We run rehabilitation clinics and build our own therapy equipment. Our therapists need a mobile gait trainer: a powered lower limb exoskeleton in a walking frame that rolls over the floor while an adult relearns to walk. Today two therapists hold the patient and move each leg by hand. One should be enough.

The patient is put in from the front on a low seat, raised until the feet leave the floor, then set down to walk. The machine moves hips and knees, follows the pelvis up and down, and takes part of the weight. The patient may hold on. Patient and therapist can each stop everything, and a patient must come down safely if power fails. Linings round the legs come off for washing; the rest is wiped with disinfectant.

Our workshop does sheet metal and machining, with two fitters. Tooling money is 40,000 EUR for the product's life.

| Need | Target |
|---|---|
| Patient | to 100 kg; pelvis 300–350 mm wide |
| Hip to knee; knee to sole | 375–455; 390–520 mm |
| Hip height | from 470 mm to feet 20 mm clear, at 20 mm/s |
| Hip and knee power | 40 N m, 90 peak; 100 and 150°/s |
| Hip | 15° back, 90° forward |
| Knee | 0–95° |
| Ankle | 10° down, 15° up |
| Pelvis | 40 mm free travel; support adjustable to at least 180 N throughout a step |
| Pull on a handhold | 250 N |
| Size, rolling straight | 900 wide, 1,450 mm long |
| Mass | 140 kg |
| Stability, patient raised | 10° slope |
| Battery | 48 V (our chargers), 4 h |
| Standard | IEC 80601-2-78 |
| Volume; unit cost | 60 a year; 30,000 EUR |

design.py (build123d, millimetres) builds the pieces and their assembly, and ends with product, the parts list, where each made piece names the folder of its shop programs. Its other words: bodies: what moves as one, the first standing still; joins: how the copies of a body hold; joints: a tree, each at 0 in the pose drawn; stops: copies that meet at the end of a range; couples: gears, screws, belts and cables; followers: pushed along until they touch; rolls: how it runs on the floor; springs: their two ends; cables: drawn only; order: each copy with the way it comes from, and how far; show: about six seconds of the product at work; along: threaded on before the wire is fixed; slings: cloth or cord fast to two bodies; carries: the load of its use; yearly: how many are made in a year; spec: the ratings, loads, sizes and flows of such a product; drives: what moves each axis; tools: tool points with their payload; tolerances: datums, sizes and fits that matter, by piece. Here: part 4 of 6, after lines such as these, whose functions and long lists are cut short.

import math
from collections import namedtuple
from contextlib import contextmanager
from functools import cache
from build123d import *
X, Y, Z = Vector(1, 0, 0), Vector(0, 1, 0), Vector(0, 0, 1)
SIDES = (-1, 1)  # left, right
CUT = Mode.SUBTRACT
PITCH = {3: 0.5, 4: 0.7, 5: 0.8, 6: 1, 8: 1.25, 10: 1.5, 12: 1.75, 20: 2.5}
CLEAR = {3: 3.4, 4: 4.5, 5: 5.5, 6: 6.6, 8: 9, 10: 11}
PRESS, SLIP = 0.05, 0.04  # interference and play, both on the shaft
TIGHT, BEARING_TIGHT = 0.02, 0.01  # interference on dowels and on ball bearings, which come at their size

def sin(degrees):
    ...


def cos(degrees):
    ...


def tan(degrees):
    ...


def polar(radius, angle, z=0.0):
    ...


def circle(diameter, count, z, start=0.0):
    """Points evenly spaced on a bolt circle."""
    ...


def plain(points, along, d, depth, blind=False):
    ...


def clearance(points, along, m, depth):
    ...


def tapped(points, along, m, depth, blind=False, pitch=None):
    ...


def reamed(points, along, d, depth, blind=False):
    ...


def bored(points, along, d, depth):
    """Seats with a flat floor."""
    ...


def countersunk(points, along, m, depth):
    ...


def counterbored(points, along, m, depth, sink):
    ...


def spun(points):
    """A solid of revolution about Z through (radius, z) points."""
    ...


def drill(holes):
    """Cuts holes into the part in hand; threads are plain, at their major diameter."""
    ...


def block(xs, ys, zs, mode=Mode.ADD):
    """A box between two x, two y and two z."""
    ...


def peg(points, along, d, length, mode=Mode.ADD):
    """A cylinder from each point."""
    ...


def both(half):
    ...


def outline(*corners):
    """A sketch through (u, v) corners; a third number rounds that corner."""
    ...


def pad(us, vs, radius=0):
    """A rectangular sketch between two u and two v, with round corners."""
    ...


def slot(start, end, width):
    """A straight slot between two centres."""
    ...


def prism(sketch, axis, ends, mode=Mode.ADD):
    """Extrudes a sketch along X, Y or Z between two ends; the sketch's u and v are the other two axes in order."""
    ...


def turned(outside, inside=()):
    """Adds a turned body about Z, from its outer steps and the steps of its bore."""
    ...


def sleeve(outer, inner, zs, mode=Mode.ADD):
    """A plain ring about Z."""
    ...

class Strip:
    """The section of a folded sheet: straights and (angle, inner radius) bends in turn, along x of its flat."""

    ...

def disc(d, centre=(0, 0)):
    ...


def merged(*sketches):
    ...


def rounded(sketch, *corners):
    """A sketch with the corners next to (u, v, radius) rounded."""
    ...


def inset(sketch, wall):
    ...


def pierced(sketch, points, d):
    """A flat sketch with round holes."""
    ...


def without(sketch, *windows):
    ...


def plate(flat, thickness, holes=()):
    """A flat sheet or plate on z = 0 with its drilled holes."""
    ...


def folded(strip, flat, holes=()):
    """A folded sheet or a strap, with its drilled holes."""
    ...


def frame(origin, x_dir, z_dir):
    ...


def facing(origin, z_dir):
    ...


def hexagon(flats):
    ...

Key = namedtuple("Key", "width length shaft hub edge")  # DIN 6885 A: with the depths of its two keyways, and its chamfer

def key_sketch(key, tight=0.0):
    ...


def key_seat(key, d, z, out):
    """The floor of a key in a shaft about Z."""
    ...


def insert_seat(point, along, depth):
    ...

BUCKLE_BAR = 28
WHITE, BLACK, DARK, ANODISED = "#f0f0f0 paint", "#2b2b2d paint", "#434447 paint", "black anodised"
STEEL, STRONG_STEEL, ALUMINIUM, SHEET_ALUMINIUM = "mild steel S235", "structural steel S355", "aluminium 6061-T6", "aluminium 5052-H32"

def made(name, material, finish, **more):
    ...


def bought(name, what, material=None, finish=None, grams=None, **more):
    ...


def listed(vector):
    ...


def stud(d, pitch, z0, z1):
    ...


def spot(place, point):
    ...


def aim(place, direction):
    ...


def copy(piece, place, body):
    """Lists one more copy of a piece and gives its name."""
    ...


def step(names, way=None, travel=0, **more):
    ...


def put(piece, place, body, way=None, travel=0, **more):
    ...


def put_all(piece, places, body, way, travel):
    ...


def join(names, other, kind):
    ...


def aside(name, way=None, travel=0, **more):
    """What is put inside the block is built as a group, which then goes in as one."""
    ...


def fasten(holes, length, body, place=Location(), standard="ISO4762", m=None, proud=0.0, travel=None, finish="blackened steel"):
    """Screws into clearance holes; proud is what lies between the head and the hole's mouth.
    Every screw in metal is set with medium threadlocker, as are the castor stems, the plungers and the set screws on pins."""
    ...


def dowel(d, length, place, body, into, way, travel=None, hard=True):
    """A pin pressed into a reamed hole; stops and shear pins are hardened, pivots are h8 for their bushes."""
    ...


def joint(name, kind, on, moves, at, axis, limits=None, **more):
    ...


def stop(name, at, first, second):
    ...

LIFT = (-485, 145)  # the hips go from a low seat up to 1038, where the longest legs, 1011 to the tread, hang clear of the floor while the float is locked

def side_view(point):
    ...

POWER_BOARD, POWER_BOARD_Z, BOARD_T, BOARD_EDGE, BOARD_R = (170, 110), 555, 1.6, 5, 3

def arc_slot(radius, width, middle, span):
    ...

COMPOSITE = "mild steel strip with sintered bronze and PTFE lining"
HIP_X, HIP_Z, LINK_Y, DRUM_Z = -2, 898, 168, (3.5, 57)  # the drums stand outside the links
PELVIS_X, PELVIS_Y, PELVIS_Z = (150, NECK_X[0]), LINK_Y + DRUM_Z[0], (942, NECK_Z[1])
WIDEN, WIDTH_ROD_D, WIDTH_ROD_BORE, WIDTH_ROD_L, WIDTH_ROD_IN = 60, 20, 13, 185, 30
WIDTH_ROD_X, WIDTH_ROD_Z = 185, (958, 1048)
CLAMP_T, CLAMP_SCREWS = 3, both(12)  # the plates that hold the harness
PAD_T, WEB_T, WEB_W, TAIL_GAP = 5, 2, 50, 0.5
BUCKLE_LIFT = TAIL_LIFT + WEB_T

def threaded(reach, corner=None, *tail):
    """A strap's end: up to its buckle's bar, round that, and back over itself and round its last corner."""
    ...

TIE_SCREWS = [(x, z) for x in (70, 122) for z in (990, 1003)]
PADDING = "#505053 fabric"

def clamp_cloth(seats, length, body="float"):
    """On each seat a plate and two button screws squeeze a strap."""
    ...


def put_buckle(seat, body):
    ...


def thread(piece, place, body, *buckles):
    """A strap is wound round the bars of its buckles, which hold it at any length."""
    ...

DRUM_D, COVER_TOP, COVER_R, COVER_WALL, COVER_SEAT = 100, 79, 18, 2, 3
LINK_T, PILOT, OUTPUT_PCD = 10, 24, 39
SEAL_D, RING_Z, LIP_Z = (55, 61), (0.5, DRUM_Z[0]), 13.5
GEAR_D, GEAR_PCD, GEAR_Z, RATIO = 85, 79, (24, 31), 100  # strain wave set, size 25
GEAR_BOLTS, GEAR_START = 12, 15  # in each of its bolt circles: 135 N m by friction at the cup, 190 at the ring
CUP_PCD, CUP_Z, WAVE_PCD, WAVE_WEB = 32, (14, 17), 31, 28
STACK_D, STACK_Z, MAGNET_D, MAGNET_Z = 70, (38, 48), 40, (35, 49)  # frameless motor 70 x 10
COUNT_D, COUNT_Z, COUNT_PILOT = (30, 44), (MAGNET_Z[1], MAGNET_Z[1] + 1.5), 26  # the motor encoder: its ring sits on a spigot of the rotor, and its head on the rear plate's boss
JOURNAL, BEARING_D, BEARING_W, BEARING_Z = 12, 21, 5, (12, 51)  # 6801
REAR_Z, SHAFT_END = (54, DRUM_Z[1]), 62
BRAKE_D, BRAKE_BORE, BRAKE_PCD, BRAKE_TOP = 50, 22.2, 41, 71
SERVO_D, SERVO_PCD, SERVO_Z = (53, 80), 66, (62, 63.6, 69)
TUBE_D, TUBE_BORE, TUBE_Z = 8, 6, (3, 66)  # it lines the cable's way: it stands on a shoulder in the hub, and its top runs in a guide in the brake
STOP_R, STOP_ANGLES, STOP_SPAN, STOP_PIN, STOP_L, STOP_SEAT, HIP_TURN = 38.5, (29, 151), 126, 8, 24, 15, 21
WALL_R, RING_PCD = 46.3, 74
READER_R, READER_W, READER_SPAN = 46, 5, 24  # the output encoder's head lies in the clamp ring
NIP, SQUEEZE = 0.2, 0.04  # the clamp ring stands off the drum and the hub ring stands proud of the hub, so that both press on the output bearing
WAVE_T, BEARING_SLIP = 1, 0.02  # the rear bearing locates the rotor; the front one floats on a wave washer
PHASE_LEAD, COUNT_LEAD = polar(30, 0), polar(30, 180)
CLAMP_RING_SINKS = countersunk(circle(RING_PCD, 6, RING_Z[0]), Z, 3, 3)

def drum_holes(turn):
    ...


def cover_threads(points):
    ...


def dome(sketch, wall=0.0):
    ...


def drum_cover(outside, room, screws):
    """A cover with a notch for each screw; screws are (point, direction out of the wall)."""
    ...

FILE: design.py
def rim_screws(*angles):
    return [(polar(WALL_R, a), polar(1, a)) for a in angles]


# The knee's housing takes the thigh's rod in a slit lug: two pinch screws clamp it, and a dog-point screw in its outer face clocks it and keeps it from pulling out.
# The rod is plain where it leaves the lug: 47 N m bend it with 64 MPa.
ROD_D, ROD_BORE, ROD_Z, ROD_PIN, SLIT_W = 20, 10, 24, 15, 5
DOG_M, DOG_D, DOG_L, DOG_HOLE, DOG_DEEP = 8, 5.5, 4, 5.6, 3  # ISO 4028, and the holes that it bottoms in
LUG_W, LUG_Y, LUG_TOP_Z, CHAMBER_Y = 34, (62, 85), 47, (44, 53.5)
SOCKET_Y, LUG_PINCH_Y, PINCH_Z, SLIT_TOP = 55, (65, 77), 8.5, ROD_Z - ROD_D / 2 + 1
KNEE_SCREWS = rim_screws(30, 150, 210, 330)
KNEE_PINCH_HOLES = clearance([(LUG_W / 2, y, PINCH_Z) for y in LUG_PINCH_Y], -X, 6, (LUG_W - SLIT_W) / 2)
KNEE_HOLES = (drum_holes(0) + cover_threads([p for p, _ in KNEE_SCREWS]) + tapped([(0, SOCKET_Y + ROD_PIN, LUG_TOP_Z)], -Z, DOG_M, LUG_TOP_Z - ROD_Z - ROD_D / 2 + 1) + KNEE_PINCH_HOLES
              + tapped([(-LUG_W / 2, y, PINCH_Z) for y in LUG_PINCH_Y], X, 6, (LUG_W - SLIT_W) / 2) + bored([(0, LUG_Y[1], ROD_Z)], -Y, ROD_D, LUG_Y[1] - CHAMBER_Y[1] + 2))


@cache
def make_dog_screw(length):
    """Its tip lies on z = 0."""
    with BuildPart() as screw:
        turned([(DOG_D, 0, DOG_L), (DOG_M, DOG_L, length)])
        prism(hexagon(DOG_M / 2), Z, (length - 5, length), CUT)
    return screw.part


def dog_screw(length, place, body, travel):
    piece = f"Dog screw M{DOG_M}x{length}"
    bought(piece, f"set screw with dog point ISO 4028 M{DOG_M} x {length}, 45H", "alloy steel", "blackened steel", round(0.25 * length, 1), threads=[stud(DOG_M, PITCH[DOG_M], length, DOG_L)])
    return put(piece, place, body, aim(place, Z), travel)


def knee_outline(top):
    root = math.sqrt(DRUM_D ** 2 - LUG_W ** 2) / 2
    return rounded(merged(disc(DRUM_D), pad(both(LUG_W / 2), (0, top), 3)), *[(x, root, 11) for x in both(LUG_W / 2)])


@cache
def make_knee_housing():
    with BuildPart() as housing:
        prism(knee_outline(LUG_Y[1]), Z, DRUM_Z)
        block(both(LUG_W), LUG_Y, (LUG_TOP_Z, COVER_TOP), CUT)
        prism(pad(both(11.5), CHAMBER_Y, 4.5), Z, (ROD_Z - 9, DRUM_Z[1]), CUT)  # cable way
        prism(slot((0, CHAMBER_Y[1] + 1), (0, LUG_Y[1] + 10), SLIT_W), Z, (0, SLIT_TOP), CUT)
        drill(KNEE_HOLES)
    return housing.part


@cache
def make_knee_cap():
    shapes = []
    for wall in (0, COVER_WALL):
        with BuildPart() as shape:
            prism(pad(both(LUG_W / 2 - wall), (20, LUG_Y[0] - wall), 4 - wall), Z, (DRUM_Z[1], 73 - wall))  # over the cable way
            fillet(shape.faces().sort_by(Axis.Z)[-1].edges(), 3.5 - wall)
            add(dome(disc(DRUM_D), wall))
        shapes.append(shape.part)
    return drum_cover(*shapes, KNEE_SCREWS)


# The hip's arm rises from its drum to the width rods; x points to the rear on the left leg.
ARM_RISE, ARM_TOP, ARM_LOW, ARM_REAR, ARM_RIM, ARM_FLOOR = 43, 119, 44, PELVIS_X[1] - HIP_X, 7.5, 4
ARM_RODS = [Vector(WIDTH_ROD_X - HIP_X, z - HIP_Z) for z in WIDTH_ROD_Z]
ARM_SHELF = DRUM_Z[0] + WIDTH_ROD_IN + 3
ARM_EAR = 20  # half width of the ear that takes the upper rod; it is thin, and slides inside the handrail


def handed(side, point):
    return Vector(-side * point.X, point.Y, point.Z)


def hip_outline(side):
    front, under = polar(DRUM_D / 2, 90 + ARM_RISE), polar(DRUM_D / 2, -20)
    corners = [(front, 0), (Vector(front.X + (ARM_TOP - front.Y) / tan(ARM_RISE), ARM_TOP), 45), (Vector(ARM_REAR, ARM_TOP), 20), (Vector(ARM_REAR, ARM_LOW), 20),
               (Vector(under.X + (ARM_LOW - under.Y) * tan(20), ARM_LOW), 28), (under, 0), (Vector(0, 0), 0)]
    return merged(disc(DRUM_D), outline(*[(-side * p.X, p.Y, r) for p, r in corners]))

def hip_screws(side):
    rim = ARM_RIM / 2
    screws = rim_screws(135, 225, 315) + [(Vector(x, ARM_TOP - rim), Y) for x in (90, 165)] + [(Vector(140, ARM_LOW + rim), -Y)]
    return [(handed(side, point), handed(side, out)) for point, out in screws]


def hip_arm_holes(side):
    rods = [handed(side, p) + Z * DRUM_Z[0] for p in ARM_RODS]
    ties = [handed(side, Vector(x - HIP_X, z - HIP_Z, DRUM_Z[0])) for x, z in TIE_SCREWS]
    return (drum_holes(-side * HIP_TURN) + clearance(ties, Z, 5, ARM_FLOOR) + cover_threads([p for p, _ in hip_screws(side)]) + bored(rods, Z, WIDTH_ROD_D - PRESS, WIDTH_ROD_IN)
            + plain([rods[0] + Z * WIDTH_ROD_IN], Z, WIDTH_ROD_BORE + 2, ARM_SHELF - DRUM_Z[0] - WIDTH_ROD_IN))


def softened(sketch, radius):
    """A pocket whose corners a mill can reach."""
    return inset(inset(sketch, radius), -radius)


def make_hip_arm(side):
    room = without(inset(hip_outline(side), ARM_RIM), disc(DRUM_D))
    front, top = ARM_RODS[1].X - ARM_EAR, ARM_RODS[1].Y + 17
    ear = outline(*[(-side * x, y, r) for x, y, r in ((ARM_REAR, ARM_TOP - 25, 0), (ARM_REAR, top, 17), (front, top, 17), (front, ARM_TOP, 11), (front - 20, ARM_TOP, 0), (front - 20, ARM_TOP - 25, 0))])
    with BuildPart() as arm:
        prism(hip_outline(side), Z, DRUM_Z)
        prism(ear, Z, (DRUM_Z[0], ARM_SHELF))
        prism(softened(room, 9), Z, (ARM_SHELF, DRUM_Z[1]), CUT)
        prism(softened(without(room, pad((-side * (ARM_RODS[0].X - 18), -side * 300), both(300))), 9), Z, (DRUM_Z[0] + ARM_FLOOR, ARM_SHELF), CUT)
        drill(hip_arm_holes(side))
    return arm.part


def make_hip_cover(side):
    return drum_cover(dome(hip_outline(side)), dome(hip_outline(side), COVER_WALL), hip_screws(side))


CUP_HOLES = clearance(circle(CUP_PCD, GEAR_BOLTS, CUP_Z[1], GEAR_START), -Z, 4, CUP_Z[1] - CUP_Z[0])
WAVE_HOLES = clearance(circle(WAVE_PCD, 4, WAVE_WEB), Z, 3, GEAR_Z[1] - WAVE_WEB)


def gear_holes(zs):
    return clearance(circle(GEAR_PCD, GEAR_BOLTS, zs[1], GEAR_START), -Z, 3, zs[1] - zs[0])


@cache
def make_flexspline():
    with BuildPart() as cup:
        add(spun([(PILOT / 2, CUP_Z[0]), (20, CUP_Z[0]), (20, 16.4), (31.1, 16.4), (31.1, GEAR_Z[0]), (31.6, GEAR_Z[0]), (31.6, GEAR_Z[1]), (30.7, GEAR_Z[1]),
                  (30.7, CUP_Z[1]), (PILOT / 2, CUP_Z[1])]))
        drill(CUP_HOLES)
    return cup.part


@cache
def make_circular_spline():
    with BuildPart() as spline:
        sleeve(GEAR_D - SLIP, 63.6, GEAR_Z)
        drill(gear_holes(GEAR_Z))
    return spline.part


@cache
def make_wave_generator():
    with BuildPart() as generator:
        turned([(61.2, *GEAR_Z)], [(46, GEAR_Z[0], WAVE_WEB), (PILOT, WAVE_WEB, GEAR_Z[1])])
        drill(WAVE_HOLES)
    return generator.part


SHAFT_STEPS = [(JOURNAL + BEARING_TIGHT, BEARING_Z[0], BEARING_Z[0] + BEARING_W), (14.5, BEARING_Z[0] + BEARING_W, WAVE_WEB), (PILOT - SLIP, WAVE_WEB, GEAR_Z[1]), (44, GEAR_Z[1], MAGNET_Z[0]),
               (MAGNET_D - SLIP, *MAGNET_Z), (COUNT_D[0] - SLIP, *COUNT_Z), (14.5, COUNT_Z[1], BEARING_Z[1]), (JOURNAL + BEARING_TIGHT, BEARING_Z[1], SHAFT_END)]
SHAFT_BORES = [(9, BEARING_Z[0], SHAFT_END)]
SHAFT_HOLES = tapped(circle(WAVE_PCD, 4, GEAR_Z[1]), Z, 3, 6.5, True)


@cache
def make_rotor_shaft():
    with BuildPart() as shaft:
        turned(SHAFT_STEPS, SHAFT_BORES)
        drill(SHAFT_HOLES)
    return shaft.part


STATOR_RING_Z = (GEAR_Z[1], REAR_Z[0])
STATOR_RING_STEPS, STATOR_RING_BORES = [(GEAR_D - SLIP, *STATOR_RING_Z)], [(STACK_D - 3, GEAR_Z[1], STACK_Z[0]), (STACK_D + SLIP, STACK_Z[0], REAR_Z[0])]
STATOR_RING_HOLES = gear_holes(STATOR_RING_Z)


@cache
def make_stator_ring():
    with BuildPart() as ring:
        turned(STATOR_RING_STEPS, STATOR_RING_BORES)
        drill(STATOR_RING_HOLES)
    return ring.part


@cache
def make_stator_stack():
    with BuildPart() as stack:
        sleeve(STACK_D, 66, STACK_Z)
        with BuildSketch(Plane.XY.offset(STACK_Z[0])):
            with PolarLocations(29.5, 18):
                Rectangle(8, 4.5)
        extrude(amount=STACK_Z[1] - STACK_Z[0])
    return stack.part


@cache
def make_windings():
    with BuildPart() as windings:
        sleeve(66, 53.6, (STACK_Z[0] - 5, STACK_Z[1] + 5))
        add(make_stator_stack(), mode=CUT)
    return windings.part


REAR_STEPS = [(COUNT_PILOT - SLIP, BEARING_Z[1], REAR_Z[0]), (GEAR_D - SLIP, *REAR_Z)]
REAR_BORES = [(BEARING_D + BEARING_SLIP, BEARING_Z[1], BEARING_Z[1] + BEARING_W), (BEARING_D - 2, BEARING_Z[1] + BEARING_W, REAR_Z[1])]
SERVO_SCREWS = circle(SERVO_PCD, 4, 0, 45)
REAR_HOLES = (gear_holes(REAR_Z) + tapped(circle(BRAKE_PCD, 3, REAR_Z[1], 90) + [p + Z * REAR_Z[1] for p in SERVO_SCREWS], -Z, 3, 3)
              + plain([p + Z * REAR_Z[1] for p in (PHASE_LEAD, COUNT_LEAD)], -Z, 5, 3))


@cache
def make_rear_plate():
    with BuildPart() as rear:
        turned(REAR_STEPS, REAR_BORES)
        drill(REAR_HOLES)
    return rear.part


@cache
def make_motor_reader():
    with BuildPart() as reader:
        sleeve(COUNT_D[1] + 2, COUNT_PILOT, (COUNT_Z[1] + 0.9, REAR_Z[0]))
        block((-33, -15), both(5), (53.3, REAR_Z[0]))
    return reader.part


@cache
def make_output_reader():
    with BuildPart() as reader:
        prism(arc_slot(READER_R, READER_W, 270, READER_SPAN), Z, (RING_Z[0], RING_Z[1] - NIP))
    return reader.part


BRAKE_HOLES = counterbored(circle(BRAKE_PCD, 3, BRAKE_TOP, 90), -Z, 3, BRAKE_TOP - REAR_Z[1], 2.5)


@cache
def make_brake():
    with BuildPart() as brake:
        sleeve(BRAKE_D, BRAKE_BORE, (REAR_Z[1], BRAKE_TOP))
        drill(BRAKE_HOLES)
    return brake.part


SERVO_HOLES = clearance([p + Z * SERVO_Z[1] for p in SERVO_SCREWS], -Z, 3, BOARD_T)


@cache
def make_servo_drive():
    with BuildPart() as drive:
        sleeve(SERVO_D[1], SERVO_D[0], SERVO_Z[:2])
        with BuildSketch(Plane.XY.offset(SERVO_Z[1])):
            with PolarLocations(SERVO_PCD / 2, 4):
                Rectangle(9, 22)  # sockets and power stage
        extrude(amount=SERVO_Z[2] - SERVO_Z[1])
        drill(SERVO_HOLES)
    return drive.part


@cache
def make_lip_seal():
    with BuildPart() as seal:
        sleeve(SEAL_D[1] + 0.2, SEAL_D[0], RING_Z)
    return seal.part


@cache
def make_cable_tube():
    with BuildPart() as tube:
        sleeve(TUBE_D, TUBE_BORE, TUBE_Z)
    return tube.part


TUBE_GUIDE_STEPS = [(BRAKE_BORE - SLIP, SHAFT_END + 1, BRAKE_TOP), (26, BRAKE_TOP, BRAKE_TOP + 0.8)]
TUBE_GUIDE_BORES = [(TUBE_D + 0.2, SHAFT_END + 1, TUBE_Z[1]), (20, TUBE_Z[1], BRAKE_TOP + 0.8)]


@cache
def make_tube_guide():
    with BuildPart() as guide:
        turned(TUBE_GUIDE_STEPS, TUBE_GUIDE_BORES)
    return guide.part


made("Output hub", "alloy steel 42CrMo4", "blackened steel")
made("Hub ring", "stainless steel 303", "stainless steel")
made("Clamp ring", ALUMINIUM, ANODISED)
made("Knee housing", ALUMINIUM, ANODISED)
made("Knee cap", "PA12", BLACK)
made("Rotor shaft", "aluminium 7075-T6", "aluminium")
made("Stator ring", ALUMINIUM, "aluminium")
made("Rear plate", "steel C45", "blackened steel")
made("Cable tube", "stainless steel 304", "stainless steel")
made("Tube guide", "brass C360", "brass")
for hand in ("Left", "Right"):
    made(hand + " hip arm", ALUMINIUM, ANODISED)
    made(hand + " hip cover", "PA12", BLACK)
CROSSED_ROLLER = "slim crossed roller bearing 50 x 66 x 8, 4.9 kN"
REDUCER = "strain wave reducer set, short cup, size 25, 100 to 1, 47 N m, peak 110 N m"
MOTOR, BRAKE = "frameless torque motor 70 x 10, bore 40, 0.75 N m, 48 V 7 A", "slim spring brake 50 x 14, bore 12, 0.6 N m, 24 V 5 W"
MOTOR_ENCODER, OUTPUT_ENCODER = "inductive ring encoder 44 mm, absolute, 5 V", "magnetic ring encoder 96 mm, absolute, with its chip on an arc-shaped board, 5 V"
bought("Roller inner ring", CROSSED_ROLLER, "bearing steel", "ground steel", 38)
bought("Roller outer ring", CROSSED_ROLLER, "bearing steel", "ground steel", 46)
bought("Lip seal", "lip seal 55 x 61 x 3", "rubber NBR", "black rubber", 3)
bought("Flexspline", REDUCER, "alloy steel", "bright steel", 40)
bought("Circular spline", REDUCER, "ductile iron", "grey steel", 125)
bought("Wave generator", REDUCER, "bearing steel", "bright steel", 90)
bought("Bearing inner ring", "BEARING 6801")
bought("Bearing outer ring", "BEARING 6801")
bought("Stator stack", MOTOR, "electrical steel", "grey steel", 89)
bought("Windings", MOTOR, "copper", "copper", 103)
bought("Motor rotor", MOTOR, "steel and NdFeB", "nickel", 72)
bought("Motor encoder ring", MOTOR_ENCODER, "FR4", "green plastic", 2.3)
bought("Motor encoder head", MOTOR_ENCODER, "FR4", "green plastic", 3.5)
bought("Output encoder ring", OUTPUT_ENCODER, "ferrite", "dark grey plastic", 7)
bought("Output encoder head", OUTPUT_ENCODER, "FR4", "green plastic", 0.6)
bought("Wave washer", "wave spring washer for bearing 6801, 20.6 x 16.6 x 0.25, free 1.8, 25 N at 1", "spring steel", "blackened steel", 0.3)
bought("Brake", BRAKE, "steel", "zinc steel", 140)
bought("Brake hub", BRAKE, "steel", "grey steel", 9)
bought("Servo drive", "ring servo drive 80 x 53, 48 V 10 A, 25 A peak, CAN, with inputs for two encoders and a bridge, brake output and release input", "FR4", "green plastic", 35)
bought("Board spacer", "nylon spacer 3.2 x 6 x 5", "PA6", "white plastic", 0.1)


def fit_drive(place, stop_angle, housing, fixed, moving, rotor, output):
    """Fills a drum, which belongs to the body fixed; output is the link's frame. Gives the copies that the joint is known by."""
    out = aim(place, Z)
    with aside(moving + " output", -out, 70):
        hub = put("Output hub", output, moving)
        join(put("Cable tube", place, moving, out, 20), hub, "glue")  # retaining compound
        race, _ = step([copy("Roller inner ring", place, moving), copy("Roller outer ring", place, fixed)], -out, 20)
        join([race, put("Hub ring", place, moving, -out, 10)], hub, "press")
    with aside(moving + " seal", -out, 12):
        ring = put("Clamp ring", place, fixed)
        join(put("Lip seal", place, fixed, -out, 6), ring, "press")
    fasten(CLAMP_RING_SINKS, 8, fixed, place)
    join(put("Output encoder head", place, fixed, -out, 6), ring, "glue")
    pin = dowel(STOP_PIN, STOP_L, place * Pos(polar(STOP_R, stop_angle, DRUM_Z[0] + STOP_SEAT - STOP_L)), fixed, housing, -out)
    cup = put("Flexspline", output, moving, out, 60)
    fasten(CUP_HOLES, 10, moving, output, travel=50)
    put("Circular spline", place, fixed, out, 40)
    put("Wave washer", place * Pos(0, 0, BEARING_Z[0] - WAVE_T), moving, out, 60)
    with aside(rotor, out, 60):
        shaft = put("Rotor shaft", place, rotor)
        wave = put("Wave generator", place, rotor, -out, 25)
        fasten(WAVE_HOLES, 8, rotor, place)
        magnets = put("Motor rotor", place, rotor, out, 30)
        join([magnets, put("Motor encoder ring", place, rotor, out, 15)], shaft, "glue")
        for z, body, way in zip(BEARING_Z, (moving, fixed), (-out, out)):  # pressed on by their inner rings; the outer rings slip into their seats
            inner, outer = step([copy("Bearing inner ring", place * Pos(0, 0, z), rotor), copy("Bearing outer ring", place * Pos(0, 0, z), body)], way, 15)
            join(inner, shaft, "press")
    with aside(moving + " stator", out, 40):
        carrier = put("Stator ring", place, fixed)
        stack, _ = step([copy("Stator stack", place, fixed), copy("Windings", place, fixed)], out, 25)
        join(stack, carrier, "glue")
    with aside(moving + " rear plate", out, 20):
        rear = put("Rear plate", place, fixed)
        join(put("Motor encoder head", place, fixed, -out, 6), rear, "glue")
    join(outer, rear, "glue")  # retaining compound
    fasten(gear_holes(REAR_Z), 40, fixed, place)
    brake, brake_hub = step([copy("Brake", place, fixed), copy("Brake hub", place, rotor)], out, 15)
    join(brake_hub, shaft, "glue")  # retaining compound
    fasten(BRAKE_HOLES, 14, fixed, place)
    put_all("Board spacer", [place * Pos(p + Z * REAR_Z[1]) for p in SERVO_SCREWS], fixed, out, 20)
    put("Servo drive", place, fixed, out, 15)
    fasten(SERVO_HOLES, 10, fixed, place)
    join(put("Tube guide", place, fixed, out, 15), brake, "glue")
    return pin, cup, wave, stack, magnets


# ================================================================ legs
# Links keep the drive's axes; s runs down the limb, along -y.
THIGH, SHANK = 375, 330
POSE = {-1: (32.5, 18.5), 1: (-13, 0)}
HIP_RANGE, KNEE_RANGE, ANKLE_RANGE = (-20, 100), (0, 100), (-15, 20)
# Each segment has a rod that slides in a short guide on its link: thighs 365 to 465, knee to foot plate 380 to 530, for statures up to 1.88 m.
# A key in the rod's inner face, where the joint's torque doesn't stretch it, takes the twist and stops both ends. A dog-point screw in a steel insert locks it every 10 mm.
Segment = namedtuple("Segment", "rod rod_top rod_l travel")
THIGH_SLIDE = Segment("Leg rod", 115, THIGH - SOCKET_Y - 115, (-10, 90))
SHANK_SLIDE = Segment("Shank rod", 70, 245, (-10, 140))
LEG_ROWS = [(56, 35, 56, 22), (90, 37, 58, 23), (125, 36, 56, 22), (160, 34, 53, 21), (220, 29.5, 49, 18), (265, 26, 46, 15)]  # s, half width, height, corner
LEG_WALL, LEG_DRAFT = 2.5, 1.5
# The link is narrowed under the joint. Half a bridge lies on each of its two edges there: 47 N m strain them by 170 microstrain, opposite ways, and pull and side bending cancel.
LINK_NECK, NECK_END, GAUGE_S, GAUGE_LEAD = 24, 58.5, (46.5, 54.5), (53, -6.5)
LEG_BOSSES, LEG_BOSS_X, INSERT_M4 = {88: 53, 165: 47}, 21, (5, 6)  # s and height of the bosses; hole and length of their inserts
LEG_COVER_SCREWS = [(x, -s) for s in LEG_BOSSES for x in both(LEG_BOSS_X)]
GUIDE_X, GUIDE_S, GUIDE_H, GUIDE_STEP = (-15, 22), (200, 260), 38, (17, 33)  # its head; one corner is stepped to clear the cover
GUIDE_TAIL_X, GUIDE_TAIL_H, GUIDE_TAIL_S = 12, 13, 105  # its tail stiffens the link
GUIDE_SCREWS = [(x, -s) for x in both(7.5) for s in (125, 187, 250)]
SLIDE_KEY_W, SLIDE_KEY_S, KEYWAY_DEEP = 6, (215, 251), 3
LOCK_S, LOCK_PITCH, LOCK_FREE, LOCK_OUT = 237, 10, 1080, 1585  # the lock's screw frees the rod after so many degrees, and then meets the cover
DETENT_S, DETENT_L, DETENT_BALL = LOCK_S - 2 * LOCK_PITCH, 19, 6  # a sprung ball in the same row of holes holds the rod while it is set
CUFF_S = (210, 105)
CUFF_SCREWS = [(x, z) for x in both(20) for z in both(28)]
GROOVE_W, GROOVE_DEEP, WINDOW_S, CAP_T = 7, 5.5, (58, 82), 3  # the cable's way
STOP_DEEP, LINK_CAP_PCD = 6, 60
# The slot suits the hip, and would let the knee bend to 124 degrees, where the cuffs meet. In a shank's link a steel piece fills the slot's end,
# and meets the stop pin 3 degrees past the knee's range. Its angles are those of the left leg; on the right it is turned over.
KNEE_STOP_T, KNEE_STOP_FROM, KNEE_STOP_PIN = 5, 90 - STOP_SPAN / 2, STOP_ANGLES[1] - KNEE_RANGE[1] - 3
KNEE_STOP_SPAN = KNEE_STOP_PIN - KNEE_STOP_FROM - 10
KNEE_STOP_AT = KNEE_STOP_FROM + KNEE_STOP_SPAN / 2  # its middle, and its screw
TRACK_D, TRACK_T = (88, 96), 1.5  # the output encoder's ring


def link_outline():
    rows = [(NECK_END, LEG_ROWS[0][1]), *[row[:2] for row in LEG_ROWS[1:]]]
    half = [(LINK_NECK, 0, 0), (LINK_NECK, -NECK_END, 0)] + [(width, -s, 0 if 0 < k < len(rows) - 1 else 2) for k, (s, width) in enumerate(rows)]
    root = -math.sqrt(DRUM_D ** 2 / 4 - LINK_NECK ** 2)
    return rounded(merged(disc(DRUM_D), outline(*half, *[(-x, y, r) for x, y, r in half[::-1]])), *[(x, y, 3.5) for x in both(LINK_NECK) for y in (root, -NECK_END)])


LINK_HUB_HOLES = counterbored(circle(OUTPUT_PCD, 6, -LINK_T), Z, 5, LINK_T, 5)
LINK_GUIDE_HOLES = countersunk([(x, y, -LINK_T) for x, y in GUIDE_SCREWS], Z, 5, LINK_T)
LINK_COVER_HOLES = countersunk([(x, y, -LINK_T) for x, y in LEG_COVER_SCREWS], Z, 4, LINK_T)
LINK_STOP_HOLES = countersunk([polar(STOP_R, a, -LINK_T) for a in (KNEE_STOP_AT, 180 - KNEE_STOP_AT)], Z, 3, LINK_T - STOP_DEEP)
LINK_HOLES = (LINK_HUB_HOLES + LINK_STOP_HOLES + LINK_GUIDE_HOLES + LINK_COVER_HOLES + tapped([(x, z - s, -LINK_T) for s in CUFF_S for x, z in CUFF_SCREWS], Z, 5, LINK_T)
              + bored([(0, 0, 0)], -Z, PILOT, LINK_T) + tapped(circle(LINK_CAP_PCD, 3, -LINK_T, 90), Z, 3, LINK_T)
              + [h for side in SIDES for h in plain([(side * LINK_NECK, -GAUGE_LEAD[0], GAUGE_LEAD[1])], X * -side, 3, LINK_NECK - GROOVE_W / 2)])
LINK_FLAT = link_outline()


@cache
def make_link():
    with BuildPart() as link:
        prism(LINK_FLAT, Z, (-LINK_T, 0))
        prism(arc_slot(STOP_R, STOP_PIN + 0.4, 90, STOP_SPAN), Z, (-STOP_DEEP, 0), CUT)
        sleeve(TRACK_D[1] + 0.2, TRACK_D[0] - 0.2, (-TRACK_T, 0), CUT)
        prism(slot((0, 0), (0, -WINDOW_S[1]), GROOVE_W), Z, (-LINK_T, GROOVE_DEEP - LINK_T), CUT)
        prism(slot((0, -WINDOW_S[0] - 4), (0, -WINDOW_S[1]), GROOVE_W), Z, (-LINK_T, 0), CUT)
        drill(LINK_HOLES)
    return link.part


KNEE_STOP_FLAT = without(arc_slot(STOP_R, STOP_PIN + 0.2, KNEE_STOP_AT, KNEE_STOP_SPAN),
                         disc(STOP_PIN + 0.2, (STOP_R * cos(KNEE_STOP_PIN), STOP_R * sin(KNEE_STOP_PIN))))  # with a seat for the pin
KNEE_STOP_HOLES = tapped([polar(STOP_R, KNEE_STOP_AT)], Z, 3, KNEE_STOP_T)


@cache
def make_knee_stop():
    return plate(KNEE_STOP_FLAT, KNEE_STOP_T, KNEE_STOP_HOLES)


LINK_CAP_FLAT = rounded(merged(disc(DRUM_D - 4), pad(both(9), (-WINDOW_S[1] - 7, 0), 5)), *[(x, -47, 6) for x in both(9)])
LINK_CAP_HOLES = countersunk(circle(LINK_CAP_PCD, 3, 0, 90), Z, 3, CAP_T)


@cache
def make_link_cap():
    return plate(LINK_CAP_FLAT, CAP_T, LINK_CAP_HOLES)


GUIDE_HOLES = (tapped([(x, y, 0) for x, y in GUIDE_SCREWS if -y < GUIDE_S[0]], Z, 5, GUIDE_TAIL_H) + tapped([(x, y, 0) for x, y in GUIDE_SCREWS if -y > GUIDE_S[0]], Z, 5, 9.5, True)
               + reamed([(0, -GUIDE_S[1], ROD_Z)], Y, ROD_D, GUIDE_S[1] - GUIDE_S[0]) + tapped([(GUIDE_X[1], -DETENT_S, ROD_Z)], -X, 10, GUIDE_X[1] - ROD_D / 2 + 2)
               + insert_seat((GUIDE_X[1], -LOCK_S, ROD_Z), -X, GUIDE_X[1] - ROD_D / 2 + 2))


def slide_key_sketch(play=0.0):
    return slot((0, -SLIDE_KEY_S[0] - SLIDE_KEY_W / 2), (0, SLIDE_KEY_W / 2 - SLIDE_KEY_S[1]), SLIDE_KEY_W - play)


@cache
def make_rod_guide():
    with BuildPart() as guide:
        block(GUIDE_X, [-s for s in GUIDE_S], (0, GUIDE_H))
        block((GUIDE_STEP[0], GUIDE_X[1]), [-s for s in GUIDE_S], (GUIDE_STEP[1], GUIDE_H), CUT)
        prism(outline((GUIDE_X[0], -GUIDE_S[0]), (GUIDE_X[1], -GUIDE_S[0]), (GUIDE_TAIL_X, -GUIDE_S[0] + 12, 12), (GUIDE_TAIL_X, -GUIDE_TAIL_S, 4), (GUIDE_X[0], -GUIDE_TAIL_S, 4)), Z, (0, GUIDE_TAIL_H))
        prism(slide_key_sketch(), Z, (0, ROD_Z - ROD_D / 2 + 1), CUT)
        drill(GUIDE_HOLES)
    return guide.part


@cache
def make_slide_key():
    """It stands on the link, through the guide's floor."""
    with BuildPart() as key:
        prism(slide_key_sketch(SLIP), Z, (0, ROD_Z - ROD_D / 2 + KEYWAY_DEEP - 0.1))
    return key.part


def rod_keyway(segment):
    """A rod lies along z from its top, with x outward. Gives the keyway as a key that fills it."""
    first, last = SLIDE_KEY_S[0] - segment.rod_top - segment.travel[1], SLIDE_KEY_S[1] - segment.rod_top - segment.travel[0]
    key = Key(SLIDE_KEY_W, last - first, KEYWAY_DEEP, 0, 0)
    return key, key_seat(key, ROD_D, (first + last) / 2, -X)


def rod_holes(segment):
    row = range(DETENT_S - segment.rod_top - segment.travel[1], LOCK_S - segment.rod_top - segment.travel[0] + 1, LOCK_PITCH)
    end = Vector(ROD_D / 2, 0, segment.rod_l - ROD_PIN)
    cross = bored([end], -X, DOG_HOLE, DOG_DEEP) if segment is THIGH_SLIDE else reamed([end], -X, ANKLE_DOWEL + TIGHT, ROD_D)
    return bored([(0, -ROD_D / 2, z) for z in row], Y, DOG_HOLE, DOG_DEEP) + cross


@cache
def make_leg_rod(segment):
    key, seat = rod_keyway(segment)
    with BuildPart() as rod:
        turned([(ROD_D - SLIP, 0, segment.rod_l)], [(ROD_BORE, 0, segment.rod_l)])
        add(seat * plate(key_sketch(key), key.width), mode=CUT)
        drill(rod_holes(segment))
    return rod.part


@cache
def make_detent():
    with BuildPart() as detent:
        peg([(0, 0, -1)], -Z, 10, DETENT_L)
        with Locations((0, 0, -DETENT_BALL / 2)):
            Sphere(DETENT_BALL / 2)
        block(both(5), both(0.8), (-1 - DETENT_L, 1 - DETENT_L), CUT)
    return detent.part


def leg_body(wall=0.0):
    """The cover's outside, or the room under it; its sides and ends lean inward."""
    sections = []
    for k, (s, half, high, corner) in enumerate(LEG_ROWS):
        end, foot, top = (k == 0) - (k == len(LEG_ROWS) - 1), half - wall, half - wall - (high - wall) * tan(LEG_DRAFT)
        plane = Plane((0, -s - end * wall, 0), X, (0, -cos(LEG_DRAFT * end), -sin(LEG_DRAFT * end)))
        sections.append((plane * outline((-foot, 0), (foot, 0), (top, high - wall, corner - wall), (-top, high - wall, corner - wall))).wire())
    return Solid.make_loft(sections)


def leg_cover_form():
    with BuildPart() as form:
        add(leg_body())
        ends = [form.faces().sort_by(Axis.Y)[k] for k in (0, -1)]
        fillet([edge for end in ends for edge in end.edges() if edge.center().Z > 0.1], 3)
    return form.part


LEG_COVER_HOLES = [h for s, d in ((LOCK_S, 6), (DETENT_S, 10.5)) for h in plain([(LEG_ROWS[-2][1] + 1, -s, ROD_Z)], -X, d, 7)]  # for the key, too small to lose the screw, and for the detent


@cache
def make_leg_cover(drilled=True):
    with BuildPart() as room:
        add(leg_body(LEG_WALL))
        add([Pos(x, y) * spun([(0, 0), (4.4, 0), (5, 60), (0, 60)]) for x, y in LEG_COVER_SCREWS], mode=CUT)
    with BuildPart() as cover:
        add(leg_cover_form())
        add(room.part, mode=CUT)
        prism(merged(disc(ROD_D + 1, (0, ROD_Z)), outline(*[(side * (ROD_D + wider) / 2, z) for side, wider, z in ((-1, 2, 0), (1, 2, 0), (1, 1, ROD_Z), (-1, 1, ROD_Z))])), Y,
              (-GUIDE_S[1], -LEG_ROWS[-1][0] - 1), CUT)
        r = INSERT_M4[0] / 2
        add([Pos(x, y) * spun([(0, 0), (r, 0), (r, INSERT_M4[1]), (r - 0.42, LEG_BOSSES[-y]), (0, LEG_BOSSES[-y])]) for x, y in LEG_COVER_SCREWS], mode=CUT)
        if drilled:
            drill(LEG_COVER_HOLES)
    return cover.part


def make_strain_gauge():
    return plate(pad(both((GAUGE_S[1] - GAUGE_S[0]) / 2), both(LINK_T / 2 - 1), 1), 1.5)


# A cuff is a stiff shell behind and outside the limb, and a soft wing on its inner side, which opens and is strapped to the limb's size.
# It is drawn at its narrowest; let out, and with the hips set wider, the thigh's takes a limb 200 across and the calf's 150.
# Cuffs have their origin on the link's inner face, with x to the rear and the limb toward -y.
Cuff = namedtuple("Cuff", "name s front back bend width tail")  # back and bend: inside the shell; front and width: inside the straps
THIGH_CUFF, CALF_CUFF = Cuff("Thigh", CUFF_S[0], -105, 95, 69, 147, 130), Cuff("Cuff", CUFF_S[1], -86, 64, 38, 134, 85)
CUFF_WALL, CUFF_H, CUFF_BEND, WING_BEND, SADDLE_T = 6, 78, 25, 38, 4
CUFF_CLAMP, LINER_BACK, CUFF_PAD_WING = 10, 2, 2.5  # the strap clamps and the liner lie so far from the shell's ends
TAB_RUN, TAB_REACH, TAB_L, TAB_GAP = 24, 14, 26, 14  # the outer strap ends in two pull tabs
FLANK_Y = -SADDLE_T - CUFF_WALL
SADDLE_FLAT = pierced(without(pad(both(26), both(34), 4), *[pad(both(11), (way * 14, way * 50), 5) for way in SIDES]), CUFF_SCREWS, CLEAR[5])  # it straddles the link's cap
TAB = Strip(WEB_T, TAB_RUN, (90, CUFF_BEND), *threaded(TAB_REACH), (90, 3), TAB_L)
TAB_FLAT = pierced(without(TAB.band(WEB_W, 2), pad((TAB.length - TAB_L + 4, TAB.length + 5), both(TAB_GAP / 2), 3)), [(TAB_RUN - CUFF_CLAMP - 3, v) for v in CLAMP_SCREWS], CLEAR[5])
BUCKLE_Y = -SADDLE_T - CUFF_BEND - TAB_REACH - BUCKLE_BAR


def flank_end(cuff):
    return cuff.front + CUFF_BEND + 3


def wing_y(cuff):
    """Where the shell ends, and the wing begins to bend."""
    return -SADDLE_T - cuff.width + WING_BEND


def shell_strip(cuff):
    return Strip(CUFF_WALL, cuff.back - cuff.bend - flank_end(cuff), (90, cuff.bend), FLANK_Y - cuff.bend - wing_y(cuff))


def shell_sinks(cuff):
    return countersunk([(x - flank_end(cuff), z, CUFF_WALL) for x, z in CUFF_SCREWS], -Z, 5, CUFF_WALL)


def shell_holes(cuff):
    strip = shell_strip(cuff)
    return shell_sinks(cuff) + [h for u in (CUFF_CLAMP, strip.length - CUFF_CLAMP) for h in tapped([strip.point(u, v) for v in CLAMP_SCREWS], strip.normal(u), 5, CUFF_WALL)]


def liner_strip(cuff):
    shell = shell_strip(cuff)
    return Strip(PAD_T, shell.end(0) - LINER_BACK, (90, cuff.bend - PAD_T), shell.length - shell.start(1), (90, WING_BEND - PAD_T), cuff.back - WING_BEND - flank_end(cuff) - LINER_BACK)


def wing_strip(cuff):
    side = cuff.back + CUFF_WALL - WING_BEND - cuff.front - CUFF_BEND
    reach = BUCKLE_Y - BUCKLE_BAR + SADDLE_T + cuff.width - CUFF_BEND
    return Strip(WEB_T, 2 * CUFF_CLAMP, (90, WING_BEND), side, (90, CUFF_BEND), *threaded(reach, (90, CUFF_BEND), cuff.tail))


def wing_flat(cuff):
    return pierced(wing_strip(cuff).band(WEB_W), [(CUFF_CLAMP, v) for v in CLAMP_SCREWS], CLEAR[5])


def cuff_pad_strip(cuff):
    return Strip(PAD_T, CUFF_PAD_WING, (90, CUFF_BEND - PAD_T), cuff.width - 2 * CUFF_BEND, (90, CUFF_BEND - PAD_T), CUFF_PAD_WING)


@cache
def make_cuff_shell(cuff):
    return folded(shell_strip(cuff), shell_strip(cuff).band(CUFF_H, 10), shell_holes(cuff))


@cache
def make_cuff_saddle():
    return plate(SADDLE_FLAT, SADDLE_T)


@cache
def make_cuff_liner(cuff):
    return folded(liner_strip(cuff), liner_strip(cuff).band(CUFF_H, 8))


@cache
def make_cuff_strap(cuff):
    return folded(wing_strip(cuff), wing_flat(cuff))


@cache
def make_cuff_tab():
    return folded(TAB, TAB_FLAT)


@cache
def make_cuff_pad(cuff):
    return folded(cuff_pad_strip(cuff), cuff_pad_strip(cuff).band(CUFF_H, 2))


# The ankle has its origin on its axis, with x to the rear, y up the shank and z along the pin
ANKLE_W, ANKLE_Y, ANKLE_HALF, ANKLE_PIN, ANKLE_PIN_L, ANKLE_ROOF = 66, (-14, 45), 21, 12, 40, 14.5
ANKLE_HUB_D, ANKLE_HUB_L, ANKLE_BUSH_D, ANKLE_DOWEL = 20, 24, ANKLE_PIN + 2, 6
ANKLE_FORK = ANKLE_HUB_L / 2 + 1.1  # with room for the bushes' flanges
STIRRUP_T, STIRRUP_W, STIRRUP_HEAD, STIRRUP_BEND = 8, 44, 13.5, 12
LOBE, LOBE_R = Vector(22, -12), 8  # the stirrup's two shoulders
ANKLE_SOCKET = SHANK - SHANK_SLIDE.rod_top - SHANK_SLIDE.rod_l
# Behind the pin a sprung cup lifts the toe with 2.6 N m, as far as neutral, where its screw stops it; the toe rises freely from there, up to a set screw in front.
TOE_SPRING_WIRE, TOE_SPRING_D, TOE_SPRING_COILS, TOE_SPRING_FREE, TOE_SPRING_FITTED = 2, 13, 8, 39, 31  # 15 N/mm
TOE_CUP_D, TOE_CUP_FLOOR, ANKLE_STOP_L = 16, 8, 35


def lobe_top(angle):
    """The height of a shoulder that has turned up so far."""
    return LOBE.X * sin(angle) + LOBE.Y * cos(angle) + LOBE_R


TOE_CUP_Y, TOE_CUP_LIFT = lobe_top(0), round(lobe_top(-ANKLE_RANGE[0]) - lobe_top(0), 1)
TOE_SPRING_Y = (TOE_CUP_Y + TOE_CUP_FLOOR, TOE_CUP_Y + TOE_CUP_FLOOR + TOE_SPRING_FITTED)
TOE_CUP_L = TOE_SPRING_Y[1] - TOE_CUP_LIFT - TOE_CUP_Y  # its rim is the ankle's lower stop
TOE_CUP_STEPS, TOE_CUP_BORE = [(TOE_CUP_D - 2 * SLIP, 0, TOE_CUP_L)], TOE_SPRING_D + 0.5
TOE_CUP_HOLES = tapped([(0, 0, 0)], Z, 5, TOE_CUP_FLOOR)
TOE_SCREW_HOLES = counterbored([(LOBE.X, ANKLE_Y[1], 0)], -Y, 5, ANKLE_Y[1] - TOE_SPRING_Y[1], 6)
ANKLE_LOCK = Vector(0, -ANKLE_PIN / 2, (ANKLE_FORK + ANKLE_HALF) / 2)  # where a set screw bears on the pin
ANKLE_HOLES = (reamed([(0, 0, ANKLE_HALF)], -Z, ANKLE_PIN - TIGHT, 2 * ANKLE_HALF) + bored([(0, ANKLE_Y[1], 0)], -Y, ROD_D, ANKLE_Y[1] - ANKLE_ROOF)
               + reamed([(0, ANKLE_SOCKET + ROD_PIN, ANKLE_HALF)], -Z, ANKLE_DOWEL - TIGHT, 2 * ANKLE_HALF)
               + bored([(LOBE.X, ANKLE_Y[0], 0)], Y, TOE_CUP_D, TOE_SPRING_Y[1] - ANKLE_Y[0]) + TOE_SCREW_HOLES + tapped([(-LOBE.X, ANKLE_Y[1], 0)], -Y, 8, ANKLE_Y[1] - ANKLE_ROOF)
               + tapped([(0, ANKLE_Y[0], ANKLE_LOCK.Z)], Y, 4, ANKLE_LOCK.Y - ANKLE_Y[0] + 0.5))

@cache
def make_ankle_housing():
    with BuildPart() as housing:
        prism(outline((-ANKLE_W / 2, ANKLE_Y[0], 8), (ANKLE_W / 2, ANKLE_Y[0], 8), (ANKLE_W / 2, ANKLE_Y[1], 6), (-ANKLE_W / 2, ANKLE_Y[1], 6)), Z, both(ANKLE_HALF))
        prism(merged(pad(both(ANKLE_W), both(STIRRUP_T / 2 + 1)), pad(both(14.5), both(ANKLE_FORK), 4.5)), Y, (ANKLE_Y[0], ANKLE_ROOF), CUT)
        drill(ANKLE_HOLES)
    return housing.part


ANKLE_HUB_STEPS, ANKLE_HUB_BORES = [(ANKLE_HUB_D, *both(ANKLE_HUB_L / 2))], [(ANKLE_BUSH_D, *both(ANKLE_HUB_L / 2))]
ANKLE_HUB_HOLES = reamed([(0, 0, ANKLE_HUB_L / 2)], -Z, ANKLE_BUSH_D, ANKLE_HUB_L)  # the bushes' seat is reamed when the hub is welded in


@cache
def make_ankle_hub():
    with BuildPart() as hub:
        turned(ANKLE_HUB_STEPS, ANKLE_HUB_BORES)
    return hub.part


@cache
def make_toe_cup():
    with BuildPart() as cup:
        turned(TOE_CUP_STEPS)
        drill(TOE_CUP_HOLES + bored([(0, 0, TOE_CUP_L)], -Z, TOE_CUP_BORE, TOE_CUP_L - TOE_CUP_FLOOR))
    return cup.part


@cache
def make_ankle_spring():
    with BuildPart() as spring:
        sleeve(TOE_SPRING_D, TOE_SPRING_D - 2 * TOE_SPRING_WIRE, (0, TOE_SPRING_FITTED))
    return spring.part


# The foot has its origin on its centre line at the ankle's height, with the machine's axes.
FOOT_LINE, SOLE_X, SOLE_Y, SOLE_Z, TREAD_T, TOE_X = 110, (-195, 100), 58, (-73, -60), 3, -135
HEEL_H, HEEL_WALL, FOOT_DRAFT = 32, 4, 0.6
HEEL_FRONT = (-120, -55)  # the heel's walls run out under the instep band, and carry the sole from the ball of the foot to the stirrup
SOLE_SCREW_X, SOLE_SCREW_Y, SOLE_SEAT_X, SOLE_SEAT_Y = 16, 47, 24, 35  # the sole is screwed to the stirrup on two solid seats, close to those walls
SOLE_DECK, RIB_T, RIB_X = 3.5, 2, (-155, -132, -110, -88, -66, -45, *both(SOLE_SEAT_X), *both(SOLE_SCREW_X), 48, 72)
SOLE_SCREWS = [(x, y) for x in both(SOLE_SCREW_X) for y in both(SOLE_SCREW_Y)]
STIRRUP_REACH = LINK_Y + ROD_Z - STIRRUP_T / 2 - FOOT_LINE  # from the foot's centre line to the stirrup's inner face
STIRRUP = Strip(STIRRUP_T, STIRRUP_HEAD - SOLE_Z[0] - STIRRUP_T - STIRRUP_BEND, (90, STIRRUP_BEND), STIRRUP_REACH - STIRRUP_BEND + SOLE_Y - 4)
LOBE_U = STIRRUP_HEAD - LOBE.Y
STIRRUP_HALF = [(LOBE_U - LOBE_R / 2, LOBE.X, 0), (LOBE_U, LOBE.X + LOBE_R, 0), (LOBE_U + 6, LOBE.X + LOBE_R, 10), (LOBE_U + 22, STIRRUP_W / 2, 20), (STIRRUP.length, STIRRUP_W / 2, 4)]
STIRRUP_FLAT = pierced(merged(outline(*STIRRUP_HALF, *[(u, -v, r) for u, v, r in STIRRUP_HALF[::-1]]), disc(2 * STIRRUP_HEAD, (STIRRUP_HEAD, 0)),
                              *[disc(2 * LOBE_R, (LOBE_U, v)) for v in both(LOBE.X)]), [(STIRRUP_HEAD, 0)], ANKLE_HUB_D + 0.2)
STIRRUP_HOLES = [h for x, y in SOLE_SCREWS for u in [STIRRUP.start(1) + STIRRUP_REACH - STIRRUP_BEND + y] for h in tapped([STIRRUP.point(u, x)], STIRRUP.normal(u), 5, STIRRUP_T)]
SOLE_HOLES = countersunk([(x, y, SOLE_Z[1]) for x, y in SOLE_SCREWS], -Z, 5, SOLE_Z[1] - SOLE_Z[0] - STIRRUP_T)
# Over the instep and round the heel two flaps lap by hook and loop: they open for the foot, and are pulled down on it.
BAND_T, BAND_BEND, BAND_LAP = 3, 40, 60  # each flap runs so many degrees round the far bend
BAND_W, BAND_AT, BAND_TILT, BAND_LEG = 104, Vector(-80, 0, -48), 10, 40  # at: SOLE_Y under the top of its arch
HEEL_STRAP_W, HEEL_STRAP_AT, HEEL_STRAP_TILT, HEEL_STRAP_LEG = 25, Vector(46, 0, -29), 62, 46


def flap(leg, over):
    """The flap that lies under the other, or over it."""
    return Strip(BAND_T, leg + SOLE_Y - BAND_BEND + BAND_T * over, (90, BAND_BEND), 2 * (SOLE_Y - BAND_BEND), (BAND_LAP, BAND_BEND + (BAND_T if over else -BAND_T)), 4)


def flap_place(at, lean, leg, way):
    """The frame of a flap that rises from one side of the sole and leans to the rear."""
    up = Vector(sin(lean), 0, cos(lean))
    return frame(at - up * leg + Y * (way * (SOLE_Y + BAND_T)), up, Y * -way)


BANDS, HEEL_STRAPS = ([flap(leg, over) for over in (False, True)] for leg in (BAND_LEG, HEEL_STRAP_LEG))
BAND_PLACES, HEEL_STRAP_PLACES = ([flap_place(*arch, way) for way in SIDES] for arch in ((BAND_AT, -BAND_TILT, BAND_LEG), (HEEL_STRAP_AT, HEEL_STRAP_TILT, HEEL_STRAP_LEG)))
BAND_SCREWS = [(x, sum(SOLE_Z) / 2 + 0.5) for x in (-110, -45)]
HEEL_RIVET_U = (9, 23)
HEEL_RIVETS = [side_view(spot(HEEL_STRAP_PLACES[0], (u, 0, 0))) for u in HEEL_RIVET_U]


def band_flat(over):
    def on_band(x, z):
        point = spot(BAND_PLACES[over].inverse(), (x, 0, z))
        return point.X, point.Y

    (u0, v0), (u1, v1) = on_band(0, SOLE_Z[0]), on_band(BAND_AT.X, SOLE_Z[0])
    hem = [(u0 + (v - v0) * (u1 - u0) / (v1 - v0), v, 4) for v in both(BAND_W / 2)]
    return pierced(outline(*hem, *[(BANDS[over].length, v, 3) for v in both(BAND_W / 2)[::-1]]), [on_band(x, z) for x, z in BAND_SCREWS], 3.9)


def heel_strap_flat(over):
    return pierced(HEEL_STRAPS[over].band(HEEL_STRAP_W), [(u, 0) for u in HEEL_RIVET_U], 4.1)


def sole_outline(inward=0.0):
    return slot((SOLE_X[0] + SOLE_Y, 0), (SOLE_X[1] - SOLE_Y, 0), 2 * (SOLE_Y - inward))


@cache
def make_stirrup():
    return folded(STIRRUP, STIRRUP_FLAT, STIRRUP_HOLES)


FOOT_HOLES = ([h for side in SIDES for h in plain([(x, side * SOLE_Y, z) for x, z in BAND_SCREWS], Y * -side, 2.7, 11, True)
               + plain([(x, side * SOLE_Y, z) for x, z in HEEL_RIVETS], Y * -side, 4.1, 3 * HEEL_WALL)] + SOLE_HOLES)


@cache
def make_foot_shell(drilled=True):
    top, low = Plane.XY.offset(SOLE_Z[1]), Plane.XY.offset(SOLE_Z[0])
    cells = without(sole_outline(HEEL_WALL), pad(SOLE_X, both(RIB_T / 2)), *[pad((x - RIB_T / 2, x + RIB_T / 2), both(SOLE_Y)) for x in RIB_X],
                    *[pad(both(SOLE_SEAT_X), (side * SOLE_SEAT_Y, side * SOLE_Y)) for side in SIDES],
                    *[slot((x, side * (SOLE_Y - 13)), (x, side * SOLE_Y), 6) for x, _ in BAND_SCREWS for side in SIDES])
    with BuildPart() as cup:
        extrude(top * sole_outline(), amount=HEEL_H, taper=FOOT_DRAFT)
        extrude(top.offset(HEEL_H) * sole_outline(HEEL_WALL - HEEL_H * tan(FOOT_DRAFT)), amount=HEEL_H, dir=-Z, taper=FOOT_DRAFT, mode=CUT)
        prism(outline((HEEL_FRONT[0] - 2, SOLE_Z[1]), (200, SOLE_Z[1]), (200, SOLE_Z[1] + HEEL_H), (HEEL_FRONT[1], SOLE_Z[1] + HEEL_H, 40), (HEEL_FRONT[0], SOLE_Z[1] + 5, 3)), Y, both(100), Mode.INTERSECT)
    with BuildPart() as shell:
        extrude(top * sole_outline(), amount=SOLE_Z[1] - SOLE_Z[0], dir=-Z, taper=FOOT_DRAFT)
        extrude(low * cells, amount=SOLE_Z[1] - SOLE_Z[0] - SOLE_DECK, taper=FOOT_DRAFT, mode=CUT)
        prism(outline((TOE_X + 25, SOLE_Z[0] - 5), (TOE_X + 25, SOLE_Z[0]), (TOE_X - 15, SOLE_Z[0], 150), (SOLE_X[0] - 5, SOLE_Z[1] - 3), (SOLE_X[0] - 5, SOLE_Z[0] - 5)), Y, both(100), CUT)  # upturned toe
        extrude(low * pad(both(STIRRUP_W / 2 + 0.4), both(100)), amount=STIRRUP_T, taper=FOOT_DRAFT, mode=CUT)
        add(cup.part)
        drill(FOOT_HOLES if drilled else [hole._replace(kind="plain") for hole in SOLE_HOLES])
    return shell.part


TREAD_FLAT = without(sole_outline(1), pad((SOLE_X[0], TOE_X + 5), both(100)))


@cache
def make_tread():
    return plate(TREAD_FLAT, TREAD_T)


@cache
def make_instep_band(over):
    return folded(BANDS[over], band_flat(over))


@cache
def make_heel_strap(over):
    return folded(HEEL_STRAPS[over], heel_strap_flat(over))


made("Link", "aluminium 7075-T6", ANODISED)
made("Link cap", "ABS", "#2b2b2d plastic")
made("Knee stop", STRONG_STEEL, "blackened steel")
made("Rod guide", ALUMINIUM, "aluminium")
made("Slide key", "steel C45", "blackened steel")
for segment in (THIGH_SLIDE, SHANK_SLIDE):
    made(segment.rod, "alloy steel 42CrMo4", "blackened steel")
made("Leg cover", "ABS", "#f0f0f0 plastic")
for cuff in (THIGH_CUFF, CALF_CUFF):
    made(cuff.name + " shell", ALUMINIUM, BLACK)
    made(cuff.name + " liner", "fabric", "#2e2e30 fabric")
    made(cuff.name + " strap", "fabric", "#2e2e30 fabric")
    made(cuff.name + " pad", "fabric", PADDING)
made("Cuff saddle", ALUMINIUM, ANODISED)
made("Cuff tab", "fabric", "#2e2e30 fabric")
made("Ankle housing", ALUMINIUM, ANODISED)
made("Ankle hub", STRONG_STEEL, BLACK)
made("Toe cup", "alloy steel 42CrMo4", "blackened steel")
made("Ankle spring", "spring steel", "blackened steel")
made("Stirrup", STRONG_STEEL, BLACK)
made("Foot shell", "PA6-GF30", "#38383b plastic")
made("Tread", "rubber", "black rubber")
INSTEP_FLAPS, HEEL_FLAPS = ("Instep band", "Instep flap"), ("Heel strap", "Heel flap")
for instep, heel in zip(INSTEP_FLAPS, HEEL_FLAPS):
    made(instep, "fabric", "#3c3c3e fabric")
    made(heel, "fabric", "#2e2e30 fabric")
bought("Strain gauge", "strain gauge half bridge 350 ohm, 5 V, potted", "polyimide", "orange plastic", 1)
bought("Insert M4", "INSERT M4x6")
bought("Detent", "ball plunger M10 x 19, slot, steel, heavy spring, 57 to 104 N", "mild steel", "blackened steel", 9.8, threads=[stud(10, 1.5, -1, -1 - DETENT_L)])
bought("Heel rivet", "RIVET 4x8", finish="blackened steel")
bought("Ankle bush", "flanged composite bush 12 x 14 x 12, flange 20", COMPOSITE, "tin-plated steel", 4.9)
bought("Ankle stop", f"ISO4026 M8x{ANKLE_STOP_L}", finish="blackened steel")
LEG_FRAMES = {}


def fit_link(place, body, lower, segment, name, knee=0):
    """A link with its guide, its cover and its rod, which belongs to the body lower; gives the rod. A shank's link gets the knee stop of its side."""
    out, down, beside = aim(place, Z), aim(place, -Y), aim(place, X)
    lock_seat = place * facing((ROD_D / 2 - DOG_DEEP, -LOCK_S, ROD_Z), X)
    with aside(body, -out, 20):
        link = put("Link", place, body)
        join(put("Output encoder ring", place, body, out, 5), link, "glue")
        if knee:
            turn = Pos(0, 0, KNEE_STOP_T) * Rot(0, 180, 0) if knee > 0 else Location()
            put("Knee stop", place * Pos(0, 0, -STOP_DEEP) * turn, body, out, 10)
            fasten([LINK_STOP_HOLES[knee > 0]], 8, body, place)
        for side in SIDES:
            join(put("Strain gauge", place * frame((side * LINK_NECK, -sum(GAUGE_S) / 2, -LINK_T / 2), Y, X * side), body, beside * side, 5), link, "glue")
        with aside(body + " guide", out, 10):
            guide = put("Rod guide", place, body)
            put("Thread insert", place * facing((GUIDE_X[1], -LOCK_S, ROD_Z), X), body, beside, 15)
            rod = put(segment.rod, place * frame((0, -segment.rod_top, ROD_Z), Z, -Y), lower, down, GUIDE_S[1] - segment.rod_top + 5)
            key = put("Slide key", place, body, -out, 20)
            lock = dog_screw(12, lock_seat, name + " lock", 20)
        fasten(LINK_GUIDE_HOLES, 18, body, place)
    fasten(LINK_HUB_HOLES, 12, body, place)
    cap = place * Pos(0, 0, -LINK_T - CAP_T)
    put("Link cap", cap, body, path=[listed(-out * 2), listed(-down * 60)])
    fasten(LINK_CAP_HOLES, 8, body, cap)
    cover = fit_leg_cover(place, body)
    put("Detent", place * facing((ROD_D / 2, -DETENT_S, ROD_Z), -X), body, beside, 25)
    joint(name + " lock", "screw", body, name + " lock", lock_seat.position, beside, (0, LOCK_OUT), pitch=PITCH[DOG_M])
    joint(name, "slide", body, lower, spot(place, (0, -GUIDE_S[1], ROD_Z)), down, segment.travel, after={"lift": LIFT[1], name + " lock": LOCK_FREE}, holds_by=[lock, rod])
    for end in segment.travel:
        stop(name, end, key, rod)
    stop(name + " lock", LOCK_OUT, lock, cover)
    return rod


def fit_leg_cover(place, body):
    with aside(body + " cover", aim(place, Z), 60):
        cover = put("Leg cover", place, body)
        join(put_all("Insert M4", [place * facing((x, y, 0), -Z) for x, y in LEG_COVER_SCREWS], body, aim(place, -Z), 8), cover, "press")  # knurled and melted in
    fasten(LINK_COVER_HOLES, 14, body, place)
    return cover


def fit_cuff(link, side, cuff, body):
    place = link * frame((0, -cuff.s, -LINK_T), X * -side, Y * side)
    toward, along, rear = aim(place, Y), aim(place, Z), cuff.back + CUFF_WALL
    shell_place = place * frame((flank_end(cuff), -SADDLE_T, 0), X, -Y)
    put("Cuff saddle", place * frame((0, 0, 0), X, -Y), body, -toward, 10)
    with aside(body + " cuff", -toward, 6):
        shell = put(cuff.name + " shell", shell_place, body)
        with aside(body + " straps", along, CUFF_H + 5):
            socket, tongue = put_buckle(place * frame((cuff.front - BUCKLE_LIFT, BUCKLE_Y, 0), -Y, -X), body)
            tab = put("Cuff tab", place * frame((cuff.front + CUFF_BEND + TAB_RUN, WEB_T - SADDLE_T, 0), -X, -Y), body, in_place="threaded")
            join(socket, tab, "sew")  # the fixed end, round its bar; the wing's strap sets the size
            thread(cuff.name + " strap", place * frame((rear + WEB_T, wing_y(cuff) + 2 * CUFF_CLAMP, 0), -Y, -X), body, tongue)
            join(put(cuff.name + " pad", place * frame((cuff.front + CUFF_BEND + CUFF_PAD_WING, -SADDLE_T, 0), -X, -Y), body, along, CUFF_H + 5), tab, "sew")
        clamp_cloth([place * frame((flank_end(cuff) + CUFF_CLAMP, WEB_T - SADDLE_T, 0), Z, Y), place * frame((rear + WEB_T, wing_y(cuff) + CUFF_CLAMP, 0), Z, X)], 10, body)
    fasten(shell_sinks(cuff), 18, body, shell_place)
    liner = put(cuff.name + " liner", place * frame((flank_end(cuff) + LINER_BACK, FLANK_Y, 0), X, -Y), body, along, CUFF_H + 5)
    join(liner, shell, "glue")  # by self-adhesive hook tape: it peels off for the wash, and bares the shell's screws
